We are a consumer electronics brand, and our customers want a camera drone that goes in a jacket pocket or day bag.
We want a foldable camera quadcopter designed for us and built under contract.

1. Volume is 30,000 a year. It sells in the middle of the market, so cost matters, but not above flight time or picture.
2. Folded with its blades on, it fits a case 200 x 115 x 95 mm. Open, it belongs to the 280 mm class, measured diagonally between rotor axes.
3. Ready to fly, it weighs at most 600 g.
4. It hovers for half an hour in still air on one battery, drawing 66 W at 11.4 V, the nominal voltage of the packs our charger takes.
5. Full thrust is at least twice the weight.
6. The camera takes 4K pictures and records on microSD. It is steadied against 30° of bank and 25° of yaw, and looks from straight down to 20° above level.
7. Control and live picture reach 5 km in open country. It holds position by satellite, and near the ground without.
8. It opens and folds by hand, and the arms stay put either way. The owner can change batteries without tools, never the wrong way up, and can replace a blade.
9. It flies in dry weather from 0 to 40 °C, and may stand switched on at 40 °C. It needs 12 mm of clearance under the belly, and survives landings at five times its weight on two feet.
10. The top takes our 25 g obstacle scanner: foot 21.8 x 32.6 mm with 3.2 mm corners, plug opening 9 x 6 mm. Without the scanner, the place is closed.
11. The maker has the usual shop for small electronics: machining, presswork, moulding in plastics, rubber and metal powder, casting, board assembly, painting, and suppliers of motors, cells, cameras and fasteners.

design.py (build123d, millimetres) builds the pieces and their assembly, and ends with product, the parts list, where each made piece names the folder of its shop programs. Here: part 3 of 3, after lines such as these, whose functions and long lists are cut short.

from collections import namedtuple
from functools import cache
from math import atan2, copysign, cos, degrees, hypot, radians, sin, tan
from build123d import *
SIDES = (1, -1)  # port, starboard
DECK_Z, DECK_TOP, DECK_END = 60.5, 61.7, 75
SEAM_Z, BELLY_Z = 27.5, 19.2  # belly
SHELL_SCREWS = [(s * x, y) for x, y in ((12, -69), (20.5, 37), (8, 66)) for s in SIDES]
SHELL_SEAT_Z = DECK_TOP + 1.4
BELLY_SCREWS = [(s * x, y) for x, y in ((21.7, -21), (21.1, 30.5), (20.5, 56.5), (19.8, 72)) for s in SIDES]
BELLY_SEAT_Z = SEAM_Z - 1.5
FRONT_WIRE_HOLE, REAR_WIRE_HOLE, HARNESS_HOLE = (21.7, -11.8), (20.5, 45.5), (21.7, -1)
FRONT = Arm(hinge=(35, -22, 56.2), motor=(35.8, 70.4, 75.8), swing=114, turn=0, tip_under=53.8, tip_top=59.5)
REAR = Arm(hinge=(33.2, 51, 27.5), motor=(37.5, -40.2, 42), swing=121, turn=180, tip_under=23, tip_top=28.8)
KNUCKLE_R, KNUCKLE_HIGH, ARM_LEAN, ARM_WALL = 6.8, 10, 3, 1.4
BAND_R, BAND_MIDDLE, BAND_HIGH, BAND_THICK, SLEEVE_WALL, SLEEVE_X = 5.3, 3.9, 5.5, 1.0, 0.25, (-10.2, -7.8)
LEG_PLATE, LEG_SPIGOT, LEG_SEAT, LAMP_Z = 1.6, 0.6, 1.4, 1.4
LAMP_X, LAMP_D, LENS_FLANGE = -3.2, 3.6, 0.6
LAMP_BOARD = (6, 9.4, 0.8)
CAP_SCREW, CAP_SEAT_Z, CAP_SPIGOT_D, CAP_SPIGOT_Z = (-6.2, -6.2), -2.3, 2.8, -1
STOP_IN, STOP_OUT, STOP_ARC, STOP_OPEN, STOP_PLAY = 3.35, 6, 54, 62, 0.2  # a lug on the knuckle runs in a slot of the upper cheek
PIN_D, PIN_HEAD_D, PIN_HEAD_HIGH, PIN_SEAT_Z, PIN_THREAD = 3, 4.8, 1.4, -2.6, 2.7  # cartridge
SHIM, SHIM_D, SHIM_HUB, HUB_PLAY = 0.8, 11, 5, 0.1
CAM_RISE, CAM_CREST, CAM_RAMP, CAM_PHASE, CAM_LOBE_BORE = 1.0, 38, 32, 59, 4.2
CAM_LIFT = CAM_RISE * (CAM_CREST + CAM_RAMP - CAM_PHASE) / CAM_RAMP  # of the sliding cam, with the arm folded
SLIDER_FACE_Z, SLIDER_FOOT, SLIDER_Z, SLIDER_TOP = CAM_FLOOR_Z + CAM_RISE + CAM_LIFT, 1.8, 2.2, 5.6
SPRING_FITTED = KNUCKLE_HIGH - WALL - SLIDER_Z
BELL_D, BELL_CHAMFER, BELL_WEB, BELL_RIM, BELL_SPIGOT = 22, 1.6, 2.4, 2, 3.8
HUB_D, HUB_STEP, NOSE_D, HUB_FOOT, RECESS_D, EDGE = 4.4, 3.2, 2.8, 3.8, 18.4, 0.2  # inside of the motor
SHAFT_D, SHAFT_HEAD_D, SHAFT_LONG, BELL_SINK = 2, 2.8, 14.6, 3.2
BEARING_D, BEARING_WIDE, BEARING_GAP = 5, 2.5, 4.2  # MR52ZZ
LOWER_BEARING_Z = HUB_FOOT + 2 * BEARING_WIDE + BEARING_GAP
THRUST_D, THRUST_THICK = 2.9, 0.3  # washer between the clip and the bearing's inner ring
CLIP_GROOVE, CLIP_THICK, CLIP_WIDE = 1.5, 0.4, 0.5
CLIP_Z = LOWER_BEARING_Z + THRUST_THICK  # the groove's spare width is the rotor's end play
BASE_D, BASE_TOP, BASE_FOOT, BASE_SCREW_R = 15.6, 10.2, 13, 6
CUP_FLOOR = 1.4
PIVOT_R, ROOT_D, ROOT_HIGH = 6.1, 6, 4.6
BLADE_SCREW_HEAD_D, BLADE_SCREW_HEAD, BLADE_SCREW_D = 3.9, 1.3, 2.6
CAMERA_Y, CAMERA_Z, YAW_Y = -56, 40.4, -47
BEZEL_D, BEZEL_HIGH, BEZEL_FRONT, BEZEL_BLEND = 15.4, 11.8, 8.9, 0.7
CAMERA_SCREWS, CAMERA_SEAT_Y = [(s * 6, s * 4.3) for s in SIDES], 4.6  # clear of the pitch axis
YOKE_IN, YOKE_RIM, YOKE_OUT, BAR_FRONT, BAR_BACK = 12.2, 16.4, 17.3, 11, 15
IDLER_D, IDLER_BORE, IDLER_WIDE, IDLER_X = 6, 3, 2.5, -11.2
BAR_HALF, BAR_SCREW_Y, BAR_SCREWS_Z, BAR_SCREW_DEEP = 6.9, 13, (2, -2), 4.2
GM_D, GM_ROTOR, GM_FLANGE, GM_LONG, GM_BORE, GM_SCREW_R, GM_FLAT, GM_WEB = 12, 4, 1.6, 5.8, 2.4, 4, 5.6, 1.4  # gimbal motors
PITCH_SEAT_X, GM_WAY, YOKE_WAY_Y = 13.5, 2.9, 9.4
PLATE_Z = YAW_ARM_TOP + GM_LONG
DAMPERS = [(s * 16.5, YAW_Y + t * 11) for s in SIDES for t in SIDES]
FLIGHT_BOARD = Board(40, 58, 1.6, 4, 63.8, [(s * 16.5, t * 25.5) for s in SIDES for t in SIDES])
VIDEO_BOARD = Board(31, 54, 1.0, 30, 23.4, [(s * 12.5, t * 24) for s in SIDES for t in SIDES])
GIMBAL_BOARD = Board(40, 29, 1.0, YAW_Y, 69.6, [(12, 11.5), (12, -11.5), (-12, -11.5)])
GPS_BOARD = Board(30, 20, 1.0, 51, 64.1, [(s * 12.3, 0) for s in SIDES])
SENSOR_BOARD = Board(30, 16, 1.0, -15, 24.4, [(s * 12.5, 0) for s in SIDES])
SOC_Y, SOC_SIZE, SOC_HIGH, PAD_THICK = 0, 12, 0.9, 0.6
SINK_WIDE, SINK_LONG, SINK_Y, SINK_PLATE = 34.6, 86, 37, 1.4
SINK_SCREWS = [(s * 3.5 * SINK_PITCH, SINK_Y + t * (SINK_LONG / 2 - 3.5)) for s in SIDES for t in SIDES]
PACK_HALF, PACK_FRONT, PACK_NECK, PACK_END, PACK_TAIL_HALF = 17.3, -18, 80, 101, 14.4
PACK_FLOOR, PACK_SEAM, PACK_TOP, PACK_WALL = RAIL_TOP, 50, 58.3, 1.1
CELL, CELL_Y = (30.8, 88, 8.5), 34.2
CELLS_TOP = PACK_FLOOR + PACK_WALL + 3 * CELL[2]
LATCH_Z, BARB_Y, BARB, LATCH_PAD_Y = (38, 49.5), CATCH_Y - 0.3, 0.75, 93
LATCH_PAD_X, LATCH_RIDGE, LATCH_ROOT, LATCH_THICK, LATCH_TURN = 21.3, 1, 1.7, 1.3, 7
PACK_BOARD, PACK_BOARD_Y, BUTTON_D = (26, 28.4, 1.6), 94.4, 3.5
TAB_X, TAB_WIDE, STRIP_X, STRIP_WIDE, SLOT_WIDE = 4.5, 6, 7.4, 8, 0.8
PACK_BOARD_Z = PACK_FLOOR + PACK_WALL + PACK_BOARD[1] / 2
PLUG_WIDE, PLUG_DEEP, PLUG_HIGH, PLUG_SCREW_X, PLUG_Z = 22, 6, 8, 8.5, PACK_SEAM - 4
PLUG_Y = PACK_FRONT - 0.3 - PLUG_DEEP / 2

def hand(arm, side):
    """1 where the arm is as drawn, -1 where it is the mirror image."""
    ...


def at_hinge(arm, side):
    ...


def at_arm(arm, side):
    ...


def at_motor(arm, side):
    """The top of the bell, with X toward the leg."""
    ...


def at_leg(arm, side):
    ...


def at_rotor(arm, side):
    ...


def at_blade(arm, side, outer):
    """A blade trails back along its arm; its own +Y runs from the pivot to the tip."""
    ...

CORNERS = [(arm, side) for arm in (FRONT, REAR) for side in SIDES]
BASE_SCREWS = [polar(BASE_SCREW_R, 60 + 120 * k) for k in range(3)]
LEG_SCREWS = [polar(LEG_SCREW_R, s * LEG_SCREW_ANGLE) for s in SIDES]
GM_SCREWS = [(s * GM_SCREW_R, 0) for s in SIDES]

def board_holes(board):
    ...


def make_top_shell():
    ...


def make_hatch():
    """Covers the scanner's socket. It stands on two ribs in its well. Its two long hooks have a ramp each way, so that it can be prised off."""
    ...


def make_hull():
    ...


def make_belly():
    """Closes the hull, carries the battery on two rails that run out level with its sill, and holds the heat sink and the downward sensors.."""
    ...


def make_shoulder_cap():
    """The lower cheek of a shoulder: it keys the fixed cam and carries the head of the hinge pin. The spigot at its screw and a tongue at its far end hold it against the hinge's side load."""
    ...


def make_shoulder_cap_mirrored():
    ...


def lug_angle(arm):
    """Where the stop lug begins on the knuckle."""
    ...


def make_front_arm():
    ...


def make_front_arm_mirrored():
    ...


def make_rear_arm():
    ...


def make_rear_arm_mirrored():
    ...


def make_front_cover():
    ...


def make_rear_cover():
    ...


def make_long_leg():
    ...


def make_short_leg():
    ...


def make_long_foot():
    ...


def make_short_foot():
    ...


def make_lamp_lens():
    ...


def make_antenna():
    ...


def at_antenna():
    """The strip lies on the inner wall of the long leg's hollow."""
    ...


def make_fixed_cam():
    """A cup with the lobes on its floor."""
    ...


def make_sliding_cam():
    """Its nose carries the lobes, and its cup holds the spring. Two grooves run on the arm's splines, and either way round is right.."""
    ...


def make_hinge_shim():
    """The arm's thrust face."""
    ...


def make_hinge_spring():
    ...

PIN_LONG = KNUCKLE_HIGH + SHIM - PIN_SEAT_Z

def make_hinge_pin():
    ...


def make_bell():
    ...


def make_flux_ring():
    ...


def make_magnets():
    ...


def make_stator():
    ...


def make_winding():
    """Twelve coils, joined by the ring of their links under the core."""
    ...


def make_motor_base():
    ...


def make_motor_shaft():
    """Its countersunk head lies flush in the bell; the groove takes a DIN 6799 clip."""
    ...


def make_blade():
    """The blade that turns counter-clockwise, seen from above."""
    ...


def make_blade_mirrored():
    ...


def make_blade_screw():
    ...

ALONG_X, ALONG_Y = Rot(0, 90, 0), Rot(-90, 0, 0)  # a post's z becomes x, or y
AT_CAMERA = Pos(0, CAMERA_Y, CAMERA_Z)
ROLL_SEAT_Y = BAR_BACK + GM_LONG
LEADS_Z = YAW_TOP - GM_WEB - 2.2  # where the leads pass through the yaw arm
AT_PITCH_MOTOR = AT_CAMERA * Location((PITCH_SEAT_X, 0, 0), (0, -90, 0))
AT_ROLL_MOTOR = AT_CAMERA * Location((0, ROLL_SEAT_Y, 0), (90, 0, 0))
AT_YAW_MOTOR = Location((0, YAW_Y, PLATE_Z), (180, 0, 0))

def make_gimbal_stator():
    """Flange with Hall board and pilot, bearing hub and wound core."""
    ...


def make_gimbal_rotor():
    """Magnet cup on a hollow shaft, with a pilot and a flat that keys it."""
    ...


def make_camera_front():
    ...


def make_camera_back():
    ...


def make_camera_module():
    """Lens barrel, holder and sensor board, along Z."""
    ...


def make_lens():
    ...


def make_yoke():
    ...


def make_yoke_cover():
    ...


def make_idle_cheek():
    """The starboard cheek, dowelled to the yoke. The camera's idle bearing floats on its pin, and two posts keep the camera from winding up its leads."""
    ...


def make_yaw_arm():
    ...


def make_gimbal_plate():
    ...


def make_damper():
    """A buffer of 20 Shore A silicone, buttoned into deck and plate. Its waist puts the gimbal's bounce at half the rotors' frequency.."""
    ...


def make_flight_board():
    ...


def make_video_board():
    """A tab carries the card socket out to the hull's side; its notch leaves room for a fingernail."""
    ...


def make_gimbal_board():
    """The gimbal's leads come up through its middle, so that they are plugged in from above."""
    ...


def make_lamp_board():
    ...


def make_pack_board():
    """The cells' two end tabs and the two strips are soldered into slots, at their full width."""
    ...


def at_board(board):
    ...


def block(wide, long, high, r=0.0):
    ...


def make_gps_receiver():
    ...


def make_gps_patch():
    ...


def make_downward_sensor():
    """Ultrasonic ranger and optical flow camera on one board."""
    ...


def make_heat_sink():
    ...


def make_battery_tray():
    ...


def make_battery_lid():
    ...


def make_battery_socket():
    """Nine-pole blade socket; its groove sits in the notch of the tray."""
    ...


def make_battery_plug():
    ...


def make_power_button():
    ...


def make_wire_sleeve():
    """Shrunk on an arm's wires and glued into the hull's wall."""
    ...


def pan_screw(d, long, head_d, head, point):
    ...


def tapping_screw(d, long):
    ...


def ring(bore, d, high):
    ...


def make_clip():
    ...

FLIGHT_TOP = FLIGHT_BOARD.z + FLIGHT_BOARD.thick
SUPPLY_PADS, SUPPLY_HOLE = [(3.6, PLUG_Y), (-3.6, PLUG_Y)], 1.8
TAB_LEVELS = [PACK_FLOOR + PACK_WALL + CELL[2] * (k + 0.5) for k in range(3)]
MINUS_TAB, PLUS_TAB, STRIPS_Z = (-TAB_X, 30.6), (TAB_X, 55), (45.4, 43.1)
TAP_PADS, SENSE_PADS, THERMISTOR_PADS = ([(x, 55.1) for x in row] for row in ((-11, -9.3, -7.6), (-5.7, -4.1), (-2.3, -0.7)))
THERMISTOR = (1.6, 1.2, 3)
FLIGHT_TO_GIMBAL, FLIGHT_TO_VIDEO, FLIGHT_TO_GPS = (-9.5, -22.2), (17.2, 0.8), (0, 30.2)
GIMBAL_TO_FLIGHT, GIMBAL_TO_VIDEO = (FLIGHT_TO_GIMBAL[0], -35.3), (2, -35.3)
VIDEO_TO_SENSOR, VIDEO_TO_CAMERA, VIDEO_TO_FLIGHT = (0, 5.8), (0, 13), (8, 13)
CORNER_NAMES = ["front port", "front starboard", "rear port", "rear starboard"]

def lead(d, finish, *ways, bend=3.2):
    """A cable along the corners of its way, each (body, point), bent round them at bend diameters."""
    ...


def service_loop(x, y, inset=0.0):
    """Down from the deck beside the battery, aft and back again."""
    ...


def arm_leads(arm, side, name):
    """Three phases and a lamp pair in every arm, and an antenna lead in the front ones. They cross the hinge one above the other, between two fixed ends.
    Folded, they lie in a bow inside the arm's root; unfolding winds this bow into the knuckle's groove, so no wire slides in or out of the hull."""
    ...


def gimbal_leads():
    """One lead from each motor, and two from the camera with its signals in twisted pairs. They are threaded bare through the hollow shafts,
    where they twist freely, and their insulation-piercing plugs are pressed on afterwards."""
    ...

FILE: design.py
def body_leads():
    frame = lambda *points: [("frame", p) for p in points]
    pack = lambda *points: [("battery", p) for p in points]
    ribbon = lambda colour, *points: lead(0.3, f"{colour} plastic", *frame(*points))
    flight, gimbal, video = (board.z + board.thick + 0.5 for board in (FLIGHT_BOARD, GIMBAL_BOARD, VIDEO_BOARD))
    leads = [lead(2.2, colour, *frame((x, y, DECK_Z), (x, y, FLIGHT_BOARD.z))) for (x, y), colour in zip(SUPPLY_PADS, ("red rubber", "black rubber"))]
    x, y = HARNESS_HOLE[0], FLIGHT_TO_VIDEO[1]
    down = lambda s, u, v: [*service_loop(s * x, y), (s * x, y, video), (u, y, video), (u, 3, video + 1), (u, v - 4.5, video + 1), (u, v, video)]
    sensor_edge, sensor = SENSOR_BOARD.y + SENSOR_BOARD.long / 2, SENSOR_BOARD.z + SENSOR_BOARD.thick + 0.2
    leads += [
        lead(1.0, "white rubber", *frame((0, PLUG_Y, DECK_Z), (0, PLUG_Y, FLIGHT_BOARD.z))),
        ribbon("white", (*FLIGHT_TO_GIMBAL, flight), (FLIGHT_TO_GIMBAL[0], FLIGHT_TO_GIMBAL[1] - 4, flight), (GIMBAL_TO_FLIGHT[0], GIMBAL_TO_FLIGHT[1] + 6.5, gimbal + 1.5),
               (GIMBAL_TO_FLIGHT[0], GIMBAL_TO_FLIGHT[1] + 3.5, gimbal), (*GIMBAL_TO_FLIGHT, gimbal)),
        ribbon("white", (*FLIGHT_TO_GPS, flight), (0, GPS_BOARD.y - GPS_BOARD.long / 2 + 0.5, GPS_BOARD.z + GPS_BOARD.thick + 0.2)),
        ribbon("white", (*FLIGHT_TO_VIDEO, flight), (x, y, flight), *down(1, *VIDEO_TO_FLIGHT)),
        ribbon("orange", (*GIMBAL_TO_VIDEO, gimbal), (GIMBAL_TO_VIDEO[0], GIMBAL_TO_VIDEO[1] + 6, gimbal), (-12.5, -25, gimbal), (-12.5, y - 6, gimbal + 0.6), (-x, y, gimbal), *down(-1, *VIDEO_TO_CAMERA)),
        ribbon("white", (0, sensor_edge - 1, sensor), (0, sensor_edge + 4, sensor), (0, VIDEO_TO_SENSOR[1] - 5, video - 0.4), (*VIDEO_TO_SENSOR, video)),
    ]

    # The plus and minus strips, 8 x 0.25, are laminated face to face, so that their fields cancel at the compass
    side, tabs = CELL[0] / 2 + 0.15, CELL_Y + CELL[1] / 2
    along_cells = lambda s, lift, x, z: pack((s * 5, PACK_FRONT + 6, PLUG_Z), (s * 5, PACK_FRONT + 7.6 - lift, PLUG_Z), (s * (side + lift), PACK_FRONT + 7.6 - lift, PLUG_Z),
                                             (s * (side + lift), tabs + 0.2 + lift, PLUG_Z), (x, tabs + 0.2 + lift, PLUG_Z), (x, tabs + 6, z), (x, PACK_BOARD_Y, z))
    leads += [lead(0.25, "copper", *along_cells(1, 0.3 * k, STRIP_X, z)) for k, z in enumerate(STRIPS_Z)]
    leads.append(lead(0.3, "white plastic", *along_cells(-1, 0.15, *TAP_PADS[1])))
    # The cells' tabs, 6 x 0.2, are welded to each other in series; only the two end tabs and two sense wires go to the board
    leads += [lead(0.2, "nickel", *pack((x, tabs, level), (x, tabs + 4, level), (x, PACK_BOARD_Y - 4, z), (x, PACK_BOARD_Y, z))) for (x, z), level in zip((MINUS_TAB, PLUS_TAB), TAB_LEVELS[::2])]
    for x, z0, z1, (u, w) in zip((TAB_X, -TAB_X), TAB_LEVELS, TAB_LEVELS[1:], SENSE_PADS):
        leads += [lead(0.2, "nickel", *pack((x, tabs, z0), (x, tabs + 3, z0), (x, tabs + 3, z1), (x, tabs, z1))),
                  lead(0.6, "white rubber", *pack((x, tabs + 3, (z0 + z1) / 2), (x / 2, tabs + 8, (z0 + z1) / 2), (u, PACK_BOARD_Y - 4, w), (u, PACK_BOARD_Y, w)))]
    leads += [lead(0.3, "black rubber", *pack((s * 0.4, tabs + THERMISTOR[1], TAB_LEVELS[1]), (s * 0.4, tabs + 4, TAB_LEVELS[1]), (u, PACK_BOARD_Y - 4, w), (u, PACK_BOARD_Y, w)))
              for s, (u, w) in zip((-1, 1), THERMISTOR_PADS)]
    return leads


if __name__ == "__main__":
    FLIP = Rot(180, 0, 0)
    corner_hands = lambda way: [c for c in CORNERS if hand(*c) == way]
    bearing_levels = (-HUB_FOOT - BEARING_WIDE, -LOWER_BEARING_Z)
    at_pack_board = Pos(0, PACK_BOARD_Y, PACK_BOARD_Z) * ALONG_Y
    at_soc = at_board(VIDEO_BOARD) * Pos(0, SOC_Y, 0)
    long_screw, board_screw = tapping_screw(1.7, 5), tapping_screw(1.7, 4.5)
    small_screw, cap_screw, camera_screw = (tapping_screw(1.4, long) for long in (5, 6, 8))
    motor_screw, gimbal_screw = pan_screw(2, 4, 4, 1.6, 0.24), pan_screw(1.6, 3, 3.2, 1.3, 0.19)
    inner_ring, outer_ring = ring(SHAFT_D, 3, BEARING_WIDE), ring(3.1, BEARING_D, BEARING_WIDE)
    cap, cap_mirrored, spring, pin = make_shoulder_cap(), make_shoulder_cap_mirrored(), make_hinge_spring(), make_hinge_pin()
    shim, insert, lamp_lens, lamp_board, antenna = make_hinge_shim(), ring(2, 3, -3), make_lamp_lens(), make_lamp_board(), make_antenna()
    bell, flux_ring, magnets, shaft, clip, base = make_bell(), make_flux_ring(), make_magnets(), make_motor_shaft(), make_clip(), make_motor_base()
    blade_cw, blade_screw, damper, cell = make_blade_mirrored(), make_blade_screw(), make_damper(), block(*CELL, 1.5)
    gimbal_stator, gimbal_rotor = make_gimbal_stator(), make_gimbal_rotor()
    gimbal_motors = (AT_YAW_MOTOR, AT_ROLL_MOTOR, AT_PITCH_MOTOR)
    sleeve, thrust_washer = make_wire_sleeve(), ring(SHAFT_D + 0.05, THRUST_D, THRUST_THICK)

    assembly = Compound(children=[
        Location() * make_hull(),  # Hull-1
        Location() * make_top_shell(),  # Top shell-1
        Location() * make_hatch(),  # Hatch-1
        Location() * make_belly(),  # Belly-1
        *[Pos(x, y, SHELL_SEAT_Z) * FLIP * long_screw for x, y in SHELL_SCREWS],  # Shell screw
        *[Pos(x, y, BELLY_SEAT_Z) * FLIP * long_screw for x, y in BELLY_SCREWS],  # Belly screw

        *[at_hinge(*c) * cap for c in corner_hands(1)],  # Shoulder cap A
        *[at_hinge(*c) * cap_mirrored for c in corner_hands(-1)],  # Shoulder cap B
        *[at_hinge(*c) * Pos(hand(*c) * CAP_SCREW[0], CAP_SCREW[1], CAP_SEAT_Z) * FLIP * cap_screw for c in CORNERS],  # Cap screw
        *[at_hinge(*c) * Pos(0, 0, KNUCKLE_HIGH + SHIM) * FLIP * insert for c in CORNERS],  # Hinge insert
        *[at_arm(*c) * Location((0, 0, KNUCKLE_HIGH), (0, 0, 90 + hand(*c) * (lug_angle(c[0]) + STOP_ARC / 2 - 90))) * shim for c in CORNERS],  # Hinge shim
        *[at_hinge(*c) * Pos(0, 0, PIN_SEAT_Z) * FLIP * pin for c in CORNERS],  # Hinge pin
        *[at_hinge(*c) * make_fixed_cam() for c in CORNERS],  # Fixed cam
        *[at_hinge(*c) * Rot(0, 0, hand(*c) * CAM_PHASE) * make_sliding_cam() for c in CORNERS],  # Sliding cam
        *[at_hinge(*c) * Pos(0, 0, SLIDER_Z) * spring for c in CORNERS],  # Hinge spring
        *[at_hinge(*c) * Location((0, BAND_R, BAND_MIDDLE), (0, hand(*c) * 90, 0)) * sleeve for c in CORNERS],  # Wire sleeve

        at_arm(FRONT, 1) * make_front_arm(),  # Front port arm-1
        at_arm(FRONT, -1) * make_front_arm_mirrored(),  # Front starboard arm-1
        at_arm(REAR, 1) * make_rear_arm_mirrored(),  # Rear port arm-1
        at_arm(REAR, -1) * make_rear_arm(),  # Rear starboard arm-1
        *[at_arm(FRONT, s) * make_front_cover() for s in SIDES],  # Front wire cover
        *[at_arm(REAR, s) * make_rear_cover() for s in SIDES],  # Rear wire cover
        *[at_leg(FRONT, s) * make_long_leg() for s in SIDES],  # Long leg
        *[at_leg(REAR, s) * make_short_leg() for s in SIDES],  # Short leg
        *[at_leg(FRONT, s) * make_long_foot() for s in SIDES],  # Long foot
        *[at_leg(REAR, s) * make_short_foot() for s in SIDES],  # Short foot
        *[at_leg(*c) * Pos(x, y, LEG_SEAT - 1.8) * FLIP * small_screw for c in CORNERS for x, y in LEG_SCREWS],  # Leg screw
        *[at_leg(*c) * Pos(LAMP_X, 0, 0) * lamp_lens for c in CORNERS],  # Lamp lens
        *[at_leg(*c) * Pos(LAMP_X, 0, LAMP_Z + LAMP_BOARD[2]) * FLIP * lamp_board for c in CORNERS],  # Lamp board
        *[at_leg(FRONT, s) * at_antenna() * antenna for s in SIDES],  # Antenna

        *[at_motor(*c) * base for c in CORNERS],  # Motor base
        *[at_motor(*c) * make_stator() for c in CORNERS],  # Stator core
        *[at_motor(*c) * make_winding() for c in CORNERS],  # Stator winding
        *[at_motor(*c) * Pos(0, 0, z) * outer_ring for c in CORNERS for z in bearing_levels],  # Bearing outer ring
        *[at_motor(*c) * Pos(0, 0, z) * inner_ring for c in CORNERS for z in bearing_levels],  # Bearing inner ring
        *[at_motor(*c) * Pos(x, y, -BASE_FOOT - CUP_FLOOR) * FLIP * motor_screw for c in CORNERS for x, y in BASE_SCREWS],  # Motor screw
        *[at_rotor(*c) * bell for c in CORNERS],  # Bell
        *[at_rotor(*c) * flux_ring for c in CORNERS],  # Flux ring
        *[at_rotor(*c) * magnets for c in CORNERS],  # Magnet ring
        *[at_rotor(*c) * shaft for c in CORNERS],  # Motor shaft
        *[at_motor(*c) * Pos(0, 0, -CLIP_Z - CLIP_WIDE) * clip for c in CORNERS],  # Shaft clip
        *[at_motor(*c) * Pos(0, 0, -LOWER_BEARING_Z - THRUST_THICK) * thrust_washer for c in CORNERS],  # Thrust washer
        *[at_blade(*c, outer) * blade_cw for c in corner_hands(-1) for outer in (1, 0)],  # Blade CW
        *[at_blade(*c, outer) * make_blade() for c in corner_hands(1) for outer in (1, 0)],  # Blade CCW
        *[at_blade(*c, outer) * Pos(0, 0, ROOT_HIGH - BLADE_SCREW_HEAD) * blade_screw for c in CORNERS for outer in (1, 0)],  # Blade screw

        *[Pos(x, y, DECK_Z) * damper for x, y in DAMPERS],  # Damper
        Location() * make_gimbal_plate(),  # Gimbal plate-1
        *[place * gimbal_stator for place in gimbal_motors],  # Gimbal stator
        *[place * gimbal_rotor for place in gimbal_motors],  # Gimbal rotor
        *[place * Pos(x, y, -GM_WEB) * FLIP * gimbal_screw for place in gimbal_motors for x, y in GM_SCREWS],  # Stator screw
        *[place * Pos(x, y, GM_LONG + GM_WEB) * gimbal_screw for place in gimbal_motors[:2] for x, y in GM_SCREWS],  # Rotor screw
        AT_CAMERA * Pos(0, ROLL_SEAT_Y, LEADS_Z) * ALONG_Y * ring(GM_BORE, GM_WAY + 0.1, GM_WEB),  # Ribbon bush-1
        AT_CAMERA * make_yaw_arm(),  # Yaw arm-1
        AT_CAMERA * make_yoke(),  # Yoke-1
        AT_CAMERA * Pos(YOKE_IN, YOKE_WAY_Y, 0) * ALONG_X * ring(GM_BORE, GM_WAY + 0.1, PITCH_SEAT_X + GM_WEB - YOKE_IN),  # Yoke bush-1
        AT_CAMERA * make_yoke_cover(),  # Yoke cover-1

        AT_CAMERA * make_idle_cheek(),  # Idle cheek-1
        *[AT_CAMERA * Location((-YOKE_IN - 1.6, BAR_SCREW_Y, z), (0, -90, 0)) * small_screw for z in BAR_SCREWS_Z],  # Cheek screw
        AT_CAMERA * Pos(IDLER_X, 0, 0) * ALONG_X * ring(IDLER_BORE, 4.1, IDLER_WIDE),  # Idler inner ring-1
        AT_CAMERA * Pos(IDLER_X, 0, 0) * ALONG_X * ring(4.2, IDLER_D, IDLER_WIDE),  # Idler outer ring-1
        AT_CAMERA * make_camera_front(),  # Camera front-1
        AT_CAMERA * make_camera_back(),  # Camera back-1
        AT_CAMERA * Rot(90, 0, 0) * make_camera_module(),  # Camera module-1
        AT_CAMERA * Rot(90, 0, 0) * make_lens(),  # Lens-1
        *[AT_CAMERA * ALONG_Y * Pos(x, y, CAMERA_SEAT_Y) * camera_screw for x, y in CAMERA_SCREWS],  # Camera screw

        at_board(FLIGHT_BOARD) * make_flight_board(),  # Flight board-1
        at_board(GIMBAL_BOARD) * make_gimbal_board(),  # Gimbal board-1
        at_board(GPS_BOARD) * make_gps_receiver(),  # GPS receiver-1
        at_board(GPS_BOARD) * Pos(0, 0, GPS_BOARD.thick) * make_gps_patch(),  # GPS patch-1
        at_board(VIDEO_BOARD) * make_video_board(),  # Video board-1
        at_board(SENSOR_BOARD) * make_downward_sensor(),  # Downward sensor-1
        *[Pos(x, y, FLIGHT_TOP) * long_screw for x, y in board_holes(FLIGHT_BOARD)],  # Flight board screw
        *[Pos(x, y, b.z + b.thick) * board_screw for b in (GIMBAL_BOARD, GPS_BOARD, VIDEO_BOARD, SENSOR_BOARD) for x, y in board_holes(b)],  # Board screw
        at_soc * Pos(0, 0, -SOC_HIGH) * block(SOC_SIZE, SOC_SIZE, SOC_HIGH),  # Video processor-1
        at_soc * Pos(0, 0, -SOC_HIGH - PAD_THICK) * block(SOC_SIZE, SOC_SIZE, PAD_THICK),  # Thermal pad-1
        Location() * make_heat_sink(),  # Heat sink-1
        *[Pos(x, y, BELLY_Z - SINK_PLATE) * FLIP * long_screw for x, y in SINK_SCREWS],  # Sink screw
        Pos(0, PLUG_Y, PLUG_Z) * make_battery_plug(),  # Battery plug-1
        *[Pos(s * PLUG_SCREW_X, PLUG_Y, DECK_TOP) * long_screw for s in SIDES],  # Plug screw

        Location() * make_battery_tray(),  # Battery tray-1
        Location() * make_battery_lid(),  # Battery lid-1
        *[Pos(0, CELL_Y, PACK_FLOOR + PACK_WALL + k * CELL[2]) * cell for k in range(3)],  # Cell
        Pos(0, CELL_Y, CELLS_TOP) * block(CELL[0] - 5, CELL[1] - 8, PACK_TOP - PACK_WALL - CELLS_TOP),  # Cell pad-1
        Pos(0, CELL_Y + (CELL[1] + THERMISTOR[1]) / 2, TAB_LEVELS[1] - THERMISTOR[2] / 2) * block(*THERMISTOR, 0.4),  # Cell thermistor-1
        Pos(0, PACK_FRONT, PLUG_Z) * make_battery_socket(),  # Battery socket-1
        at_pack_board * make_pack_board(),  # Battery board-1
        Pos(0, PACK_BOARD_Y + PACK_BOARD[2], PACK_SEAM) * ALONG_Y * make_power_button(),  # Power button-1
    ])

    GREY, BLACK = "#66696d plastic", "#232325 plastic"
    UP, DOWN, PORT, STARBOARD, AFT, AHEAD = [0, 0, 1], [0, 0, -1], [1, 0, 0], [-1, 0, 0], [0, 1, 0], [0, -1, 0]
    made = lambda folder, material, finish, **more: {"folder": folder, "material": material, "finish": finish, **more}
    bought = lambda name, material, finish, grams, **more: {"bought": name, "material": material, "finish": finish, "grams": grams, **more}
    thread = lambda male, d, pitch, x, y, z0, z1: {"male": male, "d": d, "pitch": pitch, "from": [x, y, z0], "to": [x, y, z1]}
    copies = lambda name, first, last: [f"{name}-{n}" for n in range(first, last + 1)]
    share = lambda name, n, each: copies(name, each * (n - 1) + 1, each * n)
    put = lambda what, way, travel=30: {"put": [what] if isinstance(what, str) else what, "from": way, "travel": travel}
    MOTOR = "frameless outrunner motor 1805, 12 slots, 14 poles, 1500 rpm/V, 11.4 V 6 A"
    GIMBAL_MOTOR = "brushless gimbal motor 12 x 5.8 with 2.4 mm hollow shaft, bearings, Hall sensors and flying lead, 11.4 V 0.4 A"
    CAMERA = "4K camera module, 1/3 inch sensor with lens, inertial sensor and flying leads, 3.3 V"
    GPS = "GPS and GLONASS receiver with compass and 18 mm patch antenna, 3.3 V"

    pieces = {
        "Hull": made("hull", "ABS", GREY),
        "Top shell": made("top_shell", "ABS", "#83868c paint"),
        "Hatch": made("hatch", "ABS", "#83868c paint"),
        "Belly": made("belly", "ABS", GREY),
        "Shoulder cap A": made("shoulder_cap_a", "PA6-GF30", GREY),
        "Shoulder cap B": made("shoulder_cap_b", "PA6-GF30", GREY),
        "Hinge pin": made("hinge_pin", "bolt steel 23MnB4", "blackened steel", threads=[thread(True, 2, 0.4, 0, 0, -PIN_LONG, -PIN_LONG - PIN_THREAD)]),
        "Fixed cam": made("fixed_cam", "stainless steel 420", "stainless steel"),
        "Sliding cam": made("sliding_cam", "stainless steel 420", "stainless steel"),
        "Hinge shim": made("hinge_shim", "acetal (POM)", BLACK),
        "Hinge spring": made("hinge_spring", "spring steel", "steel"),
        "Front port arm": made("front_port_arm", "PA6-GF30", GREY),
        "Front starboard arm": made("front_starboard_arm", "PA6-GF30", GREY),
        "Rear port arm": made("rear_port_arm", "PA6-GF30", GREY),
        "Rear starboard arm": made("rear_starboard_arm", "PA6-GF30", GREY),
        "Front wire cover": made("front_wire_cover", "PA6-GF30", GREY),
        "Rear wire cover": made("rear_wire_cover", "PA6-GF30", GREY),
        "Long leg": made("long_leg", "PA6-GF30", GREY),
        "Short leg": made("short_leg", "ABS", GREY),
        "Long foot": made("long_foot", "rubber EPDM", "#73767a rubber"),
        "Short foot": made("short_foot", "rubber EPDM", "#73767a rubber"),
        "Lamp lens": made("lamp_lens", "PC", "clear"),
        "Lamp board": made("lamp_board", "FR4", "white plastic"),
        "Motor base": made("motor_base", "aluminium 6061-T6", "aluminium", threads=[thread(False, 2, 0.4, x, y, -BASE_FOOT, -BASE_TOP) for x, y in BASE_SCREWS]),
        "Bell": made("bell", "aluminium 7075-T6", "aluminium", threads=[thread(False, 2, 0.4, s * PIVOT_R, 0, 0, -BELL_WEB) for s in SIDES]),
        "Flux ring": made("flux_ring", "mild steel S235", "nickel"),
        "Motor shaft": made("motor_shaft", "stainless steel 420", "stainless steel"),
        "Blade CW": made("blade_cw", "PA6-GF30", "#2c2c2e plastic"),
        "Blade CCW": made("blade_ccw", "PA6-GF30", "#2c2c2e plastic"),
        "Blade screw": made("blade_screw", "bolt steel 23MnB4", "blackened steel", threads=[thread(True, 2, 0.4, 0, 0, BLADE_SCREW_HEAD - ROOT_HIGH, BLADE_SCREW_HEAD - ROOT_HIGH - BELL_WEB)]),
        "Damper": made("damper", "silicone", "black rubber"),
        "Gimbal plate": made("gimbal_plate", "aluminium A380", "#232325 paint"),
        "Yaw arm": made("yaw_arm", "aluminium A380", "#232325 paint"),
        "Yoke": made("yoke", "aluminium A380", "#232325 paint"),
        "Yoke cover": made("yoke_cover", "PA6-GF30", BLACK),
        "Idle cheek": made("idle_cheek", "PA6-GF30", BLACK),
        "Camera front": made("camera_front", "PC-ABS", BLACK),
        "Camera back": made("camera_back", "PC-ABS", BLACK),
        "Flight board": made("flight_board", "FR4", "black plastic"),
        "Gimbal board": made("gimbal_board", "FR4", "black plastic"),
        "Video board": made("video_board", "FR4", "black plastic"),
        "Heat sink": made("heat_sink", "aluminium A380", "#232325 paint"),
        "Battery tray": made("battery_tray", "PC-ABS V0", GREY),
        "Battery lid": made("battery_lid", "PC-ABS V0", GREY),
        "Battery board": made("battery_board", "FR4", "green plastic"),
        "Stator core": bought(MOTOR, "electrical steel M270-35A", "steel", 4.8),
        "Stator winding": bought(MOTOR, "copper", "copper", 3.0),
        "Magnet ring": bought(MOTOR, "steel", "nickel", 1.8),
        "Bearing inner ring": bought("ball bearing MR52ZZ 2 x 5 x 2.5", "bearing steel 100Cr6", "steel", 0.06),
        "Bearing outer ring": bought("ball bearing MR52ZZ 2 x 5 x 2.5", "bearing steel 100Cr6", "steel", 0.14),
        "Idler inner ring": bought("ball bearing MR63ZZ 3 x 6 x 2.5", "bearing steel 100Cr6", "steel", 0.09),
        "Idler outer ring": bought("ball bearing MR63ZZ 3 x 6 x 2.5", "bearing steel 100Cr6", "steel", 0.19),
        "Gimbal stator": bought(GIMBAL_MOTOR, "aluminium", "black paint", 1.9, threads=[thread(False, 1.6, 0.35, x, y, 0, GM_FLANGE) for x, y in GM_SCREWS]),
        "Gimbal rotor": bought(GIMBAL_MOTOR, "steel", "black paint", 1.8, threads=[thread(False, 1.6, 0.35, x, y, GM_LONG, GM_LONG - GM_FLANGE) for x, y in GM_SCREWS]),
        "Camera module": bought(CAMERA, "PC", "black plastic", 2),
        "Lens": bought(CAMERA, "glass", "#35505e plastic", 0.05),
        "GPS receiver": bought(GPS, "FR4", "green plastic", 3),
        "GPS patch": bought(GPS, "ceramic", "#c9a882 plastic", 6),
        "Downward sensor": bought("optical flow and ultrasonic height sensor module, 3.3 V", "FR4", "black plastic", 4),
        "Antenna": bought("printed dipole antenna 2.4 and 5.8 GHz", "FR4", "black plastic", 0.3),
        "Video processor": bought("4K camera processor with 256 MB of DRAM in its package, QFN-100 12 x 12 x 0.9, 1.8 W", "epoxy", "black plastic", 0.5),  # the radio module beside it takes 0.7 W more
        "Thermal pad": bought("soft thermal pad 12 x 12 x 0.75", "silicone", "#8fa3b8 rubber", 0.25),  # drawn as squeezed
        "Battery plug": bought("battery blade plug, 9 poles, 2.0 pitch, 30 A peak and 21 A steady on three blades", "PA6", "black plastic", 4.5),
        "Battery socket": bought("battery blade socket, 9 poles, 2.0 pitch, 30 A peak and 21 A steady on three blades", "PA6", "black plastic", 2.5),
        "Cell": bought("lithium polymer pouch cell 3.8 V 3100 mAh 10 C, 88 x 31 x 8.5, tabs 6 x 0.2", "aluminium", "aluminium", 58.5),
        "Cell pad": bought("self-adhesive foam pad 80 x 26 x 4.5, open cell", "foam", "black rubber", 0.4),  # drawn as squeezed; it gives 2.3 mm more, 9% of the stack, when the cells swell
        "Cell thermistor": bought("NTC thermistor 10k, bead with leads", "epoxy", "black plastic", 0.02),
        "Power button": bought("tactile push switch 6 x 6, 12 V 50 mA", "PA6", "black plastic", 0.3),
        "Wire sleeve": bought("PVC heat-shrink sleeving 5 mm", "PVC", "black rubber", 0.02),
        "Ribbon bush": bought("PTFE sleeve 3 x 2.4, 1.4 long", "PTFE", "white plastic", 0.01),
        "Yoke bush": bought("PTFE sleeve 3 x 2.4, 2.7 long", "PTFE", "white plastic", 0.01),
        "Hinge insert": {"bought": "INSERT M2x3"},
        "Thrust washer": bought("shim washer 2 x 2.9 x 0.3", "brass C260", "brass", 0.01),
        "Shaft clip": {"bought": "DIN6799 1.5"},
        "Motor screw": {"bought": "ISO7045 M2x4"},
        "Board screw": {"bought": "TAPPING 1.7x4.5"},
        "Cap screw": {"bought": "TAPPING 1.4x6", "finish": "blackened steel"},
        "Camera screw": {"bought": "TAPPING 1.4x8", "finish": "blackened steel"},
        **{name: {"bought": "ISO7045 M1.6x3", "finish": "blackened steel"} for name in ("Stator screw", "Rotor screw")},
        **{name: {"bought": "TAPPING 1.7x5", "finish": "blackened steel"} for name in ("Shell screw", "Belly screw", "Plug screw", "Flight board screw", "Sink screw")},
        **{name: {"bought": "TAPPING 1.4x5", "finish": "blackened steel"} for name in ("Leg screw", "Cheek screw")},
    }

    camera_at = [0, CAMERA_Y, CAMERA_Z]
    bodies = {
        "frame": ["Hull-1"],
        "yaw arm": ["Yaw arm-1", "Ribbon bush-1", "Gimbal rotor-1", "Gimbal stator-2", *copies("Rotor screw", 1, 2), *copies("Stator screw", 3, 4)],
        "yoke": ["Yoke-1", "Yoke bush-1", "Yoke cover-1", "Idle cheek-1", "Idler inner ring-1", "Gimbal rotor-2", "Gimbal stator-3", *copies("Rotor screw", 3, 4), *copies("Stator screw", 5, 6), *copies("Cheek screw", 1, 2)],
        "camera": ["Camera front-1", "Camera back-1", "Camera module-1", "Lens-1", "Idler outer ring-1", "Gimbal rotor-3", *copies("Camera screw", 1, 2)],
        "battery": ["Battery tray-1", "Battery lid-1", "Battery socket-1", "Battery board-1", "Power button-1", *copies("Cell", 1, 3), "Cell pad-1", "Cell thermistor-1"],
    }
    joints = [
        {"name": "gimbal yaw", "type": "hinge", "on": "frame", "moves": "yaw arm", "at": [0, YAW_Y, PLATE_Z], "axis": UP, "range": [-30, 30]},
        {"name": "gimbal roll", "type": "hinge", "on": "yaw arm", "moves": "yoke", "at": [0, CAMERA_Y + BAR_BACK, CAMERA_Z], "axis": AFT, "range": [-35, 35]},
        {"name": "gimbal pitch", "type": "hinge", "on": "yoke", "moves": "camera", "at": camera_at, "axis": STARBOARD, "range": [-125, 35]},
        {"name": "battery", "type": "slide", "on": "frame", "moves": "battery", "at": [0, PACK_END, PLUG_Z], "axis": AFT, "range": [0, 125], "comes_out": True, "after": {"port latch": LATCH_TURN, "starboard latch": LATCH_TURN}},
    ]
    limbs = [{"name": f"{name} latch", "of": "Battery tray-1", "box": [[min(s * 15.5, s * 23), PACK_NECK + 0.5, LATCH_Z[0] - 1], [max(s * 15.5, s * 23), PACK_END + 1, LATCH_Z[1] + 1]],
              "at": [s * (PACK_HALF - 0.6), PACK_NECK + 0.5, PLUG_Z], "axis": [0, 0, s], "range": [0, LATCH_TURN]} for name, s in (("port", 1), ("starboard", -1))]
    # The gimbal motors give 16 mN m an ampere, and drive their links directly
    drives = [{"joint": f"gimbal {axis}", "by": [f"Gimbal stator-{n}", f"Gimbal rotor-{n}"], "rated": 0.003, "peak": 0.006, "speed": 100} for n, axis in enumerate(("yaw", "roll", "pitch"), 1)]
    joins = [
        ["Hatch-1", "Top shell-1", "snap"], ["Yoke bush-1", "Yoke-1", "press"], ["Yoke cover-1", "Yoke-1", "glue"], ["Battery lid-1", "Battery tray-1", "glue"],
        ["Gimbal rotor-3", "Camera front-1", "glue"], ["Camera module-1", "Camera front-1", "glue"], ["Lens-1", "Camera module-1", "glue"],
        ["Ribbon bush-1", "Yaw arm-1", "press"], ["Cell thermistor-1", "Cell-2", "glue"],
        *[[part, "Hull-1", "glue"] for part in copies("Wire sleeve", 1, 4)],
        ["Video processor-1", "Video board-1", "solder"], ["Power button-1", "Battery board-1", "solder"],
        # Held by double-sided tape or by their own tack
        ["Cell-1", "Battery tray-1", "glue"], ["Cell-2", "Cell-1", "glue"], ["Cell-3", "Cell-2", "glue"], ["Cell pad-1", "Cell-3", "glue"], ["Thermal pad-1", "Heat sink-1", "glue"],
    ]
    locked = lambda screws, part: [[screw, part, "glue"] for screw in screws]
    for n in (1, 2, 3):
        joins += locked(share("Stator screw", n, 2), f"Gimbal stator-{n}") + (locked(share("Rotor screw", n, 2), f"Gimbal rotor-{n}") if n < 3 else [])
    stops, followers, springs, cables, arm_steps, last_steps, unfold, spread, spin = [], [], [], [], [], [], {}, {}, {}

    for n, ((arm, side), name) in enumerate(zip(CORNERS, CORNER_NAMES), 1):
        way, pair, front = hand(arm, side), 1 if side > 0 else 2, arm is FRONT
        beam, cover = f"{name.capitalize()} arm-1", f"{'Front' if front else 'Rear'} wire cover-{pair}"
        leg, foot = (f"{'Long' if front else 'Short'} {part}-{pair}" for part in ("leg", "foot"))
        shoulder_cap, blades = f"Shoulder cap {'A' if way > 0 else 'B'}-{1 if front else 2}", share("Blade CCW" if way > 0 else "Blade CW", 1 if front else 2, 2)
        outer_rings, inner_rings, aerial = share("Bearing outer ring", n, 2), share("Bearing inner ring", n, 2), [f"Antenna-{pair}"] * front
        own = lambda *names: [f"{piece}-{n}" for piece in names]
        hinge, axle = at_hinge(arm, side).position, list(at_rotor(arm, side).position)
        fold, rotor = f"{name} fold", f"{name} rotor"

        bodies[f"{name} arm"] = [beam, cover, leg, foot, *aerial, *outer_rings, *own("Motor base", "Stator core", "Stator winding", "Lamp lens", "Lamp board", "Hinge spring", "Hinge shim"),
                                 *share("Motor screw", n, 3), *share("Leg screw", n, 2)]
        bodies[f"{name} cam"] = own("Sliding cam")
        bodies[rotor] = [*own("Bell", "Flux ring", "Magnet ring", "Motor shaft", "Shaft clip", "Thrust washer"), *inner_rings, *share("Blade screw", n, 2)]
        unfold[fold], spin[rotor] = arm.swing, 1800
        first = {} if front else {fold.replace("rear", "front"): FRONT.swing}  # the long leg must be out of the way
        joints += [
            {"name": fold, "type": "hinge", "on": "frame", "moves": f"{name} arm", "at": list(hinge), "axis": [0, 0, -way], "range": [0, arm.swing], "holds_by": own("Sliding cam", "Fixed cam"), "after": first, "lifted": True},
            {"name": f"{name} cam", "type": "slide", "on": f"{name} arm", "moves": f"{name} cam", "at": list(hinge), "axis": UP, "range": [-CAM_LIFT, CAM_RISE - CAM_LIFT + 0.2]},
            # The motor's reaction presses the arm open
            {"name": rotor, "type": "hinge", "on": f"{name} arm", "moves": rotor, "at": axle, "axis": [0, 0, way], "after": {**first, fold: arm.swing}},
        ]
        for blade, outer, label in zip(blades, (1, 0), ("outer", "inner")):
            place, joint = at_blade(arm, side, outer), f"{name} {label} blade"
            spread[joint] = round((place * Pos(0, 1, 0)).position.sub(place.position).get_angle(place.position - Vector(axle)), 1)
            bodies[joint] = [blade]
            joints.append({"name": joint, "type": "hinge", "on": rotor, "moves": joint, "at": list(place.position), "axis": [0, 0, way if outer else -way],
                           "range": [0, spread[joint] + 135], "holds_by": "load", "after": {**first, fold: arm.swing}})
        stops += [{"joint": fold, "at": at, "between": [beam, "Hull-1"]} for at in (0, arm.swing)]
        followers.append({"joint": f"{name} cam", "between": own("Sliding cam", "Fixed cam"), "toward": -1})
        springs.append({"copy": f"Hinge spring-{n}", "from": [f"{name} cam", list(hinge + (0, 0, SLIDER_Z))], "to": [f"{name} arm", list(hinge + (0, 0, SLIDER_Z + SPRING_FITTED))]})
        # 6.4 mN m an ampere: 3.5 A steady and 6 A at the peak; 13,000 rpm
        drives.append({"joint": rotor, "by": own("Stator core", "Magnet ring"), "rated": 0.022, "peak": 0.038, "speed": 78000})
        joins.append([*own("Hinge insert"), "Hull-1", "press"])  # melted into its boss
        joins += [[part, *own("Motor shaft"), "press"] for part in inner_rings]  # a push fit; the bearing's own balls hold the ring
        joins += [[*own("Flux ring", "Bell"), kind] for kind in ("press", "glue")]  # a light press with retaining compound
        joins += [[cover, beam, "weld"], [*own("Stator core", "Motor base"), "glue"], [*own("Magnet ring", "Flux ring"), "glue"],
                  [*own("Motor shaft", "Bell"), "press"], [*own("Shaft clip", "Motor shaft"), "snap"], [foot, leg, "glue"], *[[part, leg, "glue"] for part in own("Lamp lens", "Lamp board") + aerial],
                  *[[part, *own("Motor base"), "press"] for part in outer_rings]]
        joins += locked(share("Blade screw", n, 2), *own("Bell")) + locked(share("Motor screw", n, 3), *own("Motor base")) + locked(own("Hinge pin"), *own("Hinge insert"))
        cables += arm_leads(arm, side, name)

        clip_way = list((at_motor(arm, side) * Pos(-1, 0, 0)).position - at_motor(arm, side).position)
        down_leg = list((at_leg(arm, side) * at_antenna() * Pos(0, 0, 1)).position - (at_leg(arm, side) * at_antenna()).position)
        blade_steps = [put(blades[0], UP), put(blades[1], UP), put(share("Blade screw", n, 2), UP)]
        last_steps += blade_steps if front else []
        arm_steps += [
            # Each bell is balanced with putty under its web before it goes on its stator
            {"group": f"{name} bell", "steps": [{"put": own("Bell")}, put(own("Flux ring"), DOWN), put(own("Magnet ring"), DOWN), put(own("Motor shaft"), UP)]},
            {"group": f"{name} motor", "steps": [{"put": own("Motor base")}, put([outer_rings[0], inner_rings[0]], UP), put([outer_rings[1], inner_rings[1]], DOWN),
                                                 put(own("Stator core", "Stator winding"), UP), put(f"@{name} bell", UP), put(own("Thrust washer"), DOWN, 10), put(own("Shaft clip"), clip_way, 12)]},
            {"group": f"{name} leg", "steps": [{"put": [leg]}, put(foot, DOWN, 10), put(own("Lamp lens"), UP, 10), put(own("Lamp board"), UP, 10), *[put(part, down_leg, 40) for part in aerial]]},
            # The cartridge is stacked on its pin in the lower cheek, with lithium grease on cams, splines and journals; the pin then pilots arm and shim, and its thread draws the spring tight
            {"group": f"{name} hinge", "steps": [{"put": [shoulder_cap]}, put(own("Fixed cam"), UP, 10), put(own("Hinge pin"), DOWN), put(own("Sliding cam"), UP), put(own("Hinge spring"), UP)]},
            {"group": f"{name} arm", "steps": [{"put": [beam]}, put(f"@{name} motor", UP), put(share("Motor screw", n, 3), DOWN), put(cover, DOWN),
                                               put(f"@{name} leg", DOWN), put(share("Leg screw", n, 2), DOWN, 70), *([] if front else blade_steps),
                                               put(f"@{name} hinge", DOWN), put(own("Hinge shim"), UP)]},
            {"put": [f"@{name} arm"], "path": [[0, 0, -3.6], [side * 50, 0, 0]]},
            put(own("Cap screw"), DOWN),
        ]

    order = [
        {"put": ["Hull-1"]}, put(copies("Hinge insert", 1, 4), DOWN, 20),
        put("Battery plug-1", DOWN, 45), put(copies("Plug screw", 1, 2), UP),
        put(copies("Damper", 1, 4), UP), put("Gimbal plate-1", UP),
        put(["Wire sleeve-1", "Wire sleeve-3"], PORT), put(["Wire sleeve-2", "Wire sleeve-4"], STARBOARD),
        {"group": "camera", "steps": [{"put": ["Camera front-1"]}, put(["Camera module-1", "Lens-1"], AFT), put(["Gimbal stator-3", "Gimbal rotor-3"], AFT),
                                      put(["Idler inner ring-1", "Idler outer ring-1"], AFT), put("Camera back-1", AFT), put(copies("Camera screw", 1, 2), AFT)]},
        {"group": "yoke", "steps": [{"put": ["Yoke-1"]}, put("Yoke bush-1", PORT),
                                    put(["Gimbal stator-2", "Gimbal rotor-2"], AFT), put(copies("Rotor screw", 3, 4), AHEAD), put("@camera", STARBOARD, 40),
                                    put(copies("Stator screw", 5, 6), PORT), put("Yoke cover-1", PORT), put("Idle cheek-1", STARBOARD), put(copies("Cheek screw", 1, 2), STARBOARD)]},
        {"group": "gimbal", "steps": [{"put": ["Yaw arm-1"]}, put("Ribbon bush-1", AFT),
                                      put(["Gimbal stator-1", "Gimbal rotor-1"], UP), put(copies("Rotor screw", 1, 2), DOWN), put("@yoke", AHEAD), put(copies("Stator screw", 3, 4), AFT)]},
        put("@gimbal", DOWN, 45), put(copies("Stator screw", 1, 2), UP),
        *arm_steps,
        put("Flight board-1", UP), put("Gimbal board-1", UP), put(["GPS receiver-1", "GPS patch-1"], UP), put(copies("Flight board screw", 1, 4) + copies("Board screw", 1, 5), UP),
        put("Top shell-1", UP), put(copies("Shell screw", 1, 6), DOWN, 45),
        {"group": "video", "steps": [{"put": ["Video board-1"]}, put("Video processor-1", DOWN)]},
        {"group": "belly", "steps": [{"put": ["Belly-1"]}, put("Heat sink-1", DOWN), put(copies("Sink screw", 1, 4), DOWN), put("Thermal pad-1", UP),
                                     put("@video", UP), put("Downward sensor-1", UP), put(copies("Board screw", 6, 11), UP)]},
        put("@belly", DOWN, 40), put(copies("Belly screw", 1, 8), DOWN), put("Hatch-1", UP),
        *last_steps,
        {"group": "battery board", "steps": [{"put": ["Battery board-1"]}, put("Power button-1", AFT)]},
        {"group": "battery", "steps": [{"put": ["Battery tray-1"]}, put("Battery socket-1", UP), put("Cell-1", UP), put("Cell-2", UP), put("Cell-3", UP), put("Cell pad-1", UP),
                                       put("Cell thermistor-1", UP), put("@battery board", UP), put("Battery lid-1", UP)]},
        put("@battery", AFT, 125),
    ]

    product = {
        "name": "Folding camera quadcopter",
        "yearly": 30000,
        "pieces": pieces,
        "bodies": bodies,
        "joins": joins,
        "joints": joints,
        "limbs": limbs,
        "stops": stops,
        "followers": followers,
        "springs": springs,
        "drives": drives,
        "tools": [{"on": "Camera front-1", "at": [0, CAMERA_Y - BEZEL_FRONT, CAMERA_Z], "payload_kg": 0}],
        "balances": True,
        # Supply rails
        #   11.4 V, 25 A peak: three cells > battery board (30 A fuse, protection switch, thermistor, power button) > a laminated pair of copper strips > blade socket and plug > two leads > flight board
        #   The two cell taps reach the socket through resettable fuses, for the charger; the pack's data comes through an optocoupler, so nothing bridges its switch
        #   5 V, 2 A: converter on the flight board, for the lamps, the scanner's socket and the video board
        #   3.3 V: a regulator on the flight, gimbal, video and battery boards, for their controllers and sensors
        # Loads and inputs
        #   4 rotor motors, 6 A peak each: sensorless drivers on the flight board, three 26 AWG phase wires through each hinge
        #   4 lamps: switched on the flight board, a pair of wires through each hinge
        #   3 gimbal motors, 0.4 A each, with their Hall sensors: drivers on the gimbal board, leads through the hollow shafts to 0.5 A plugs; the board is fed by a ribbon from the flight board
        #   camera and its inertial sensor: two leads through all three shafts to the gimbal board, and a ribbon from there to the video board
        #   2 antennas: coaxial leads from the long legs to the radio module on the video board; downward sensor: ribbon to the video board; GPS and compass: ribbon to the flight board
        #   There is no wired stop: the battery's button opens its protection switch, which cuts every drive
        "cables": cables + gimbal_leads() + body_leads(),
        "order": order,
        "show": [
            {"move": {joint: angle for joint, angle in unfold.items() if "front" in joint}, "seconds": 1},
            {"move": {joint: angle for joint, angle in unfold.items() if "rear" in joint}, "seconds": 1},
            {"light": True, "seconds": 0.3},
            {"move": spread, "seconds": 0.7},
            {"move": {**{rotor: 720 for rotor in spin}, "gimbal pitch": -90}, "seconds": 1.2, "steady": True},
            {"move": {**{rotor: 1440 for rotor in spin}, "gimbal pitch": -20, "gimbal yaw": 28, "gimbal roll": 20}, "seconds": 1.1, "steady": True},
            {"move": {**{rotor: 2160 for rotor in spin}, "gimbal pitch": 15, "gimbal yaw": -28, "gimbal roll": -20}, "seconds": 1.1, "steady": True},
        ],
        "spec": {"size": [102, 179, None], "grams": 537, "volts": 11.4, "watts": 66, "run_hours": 0.5},
    }
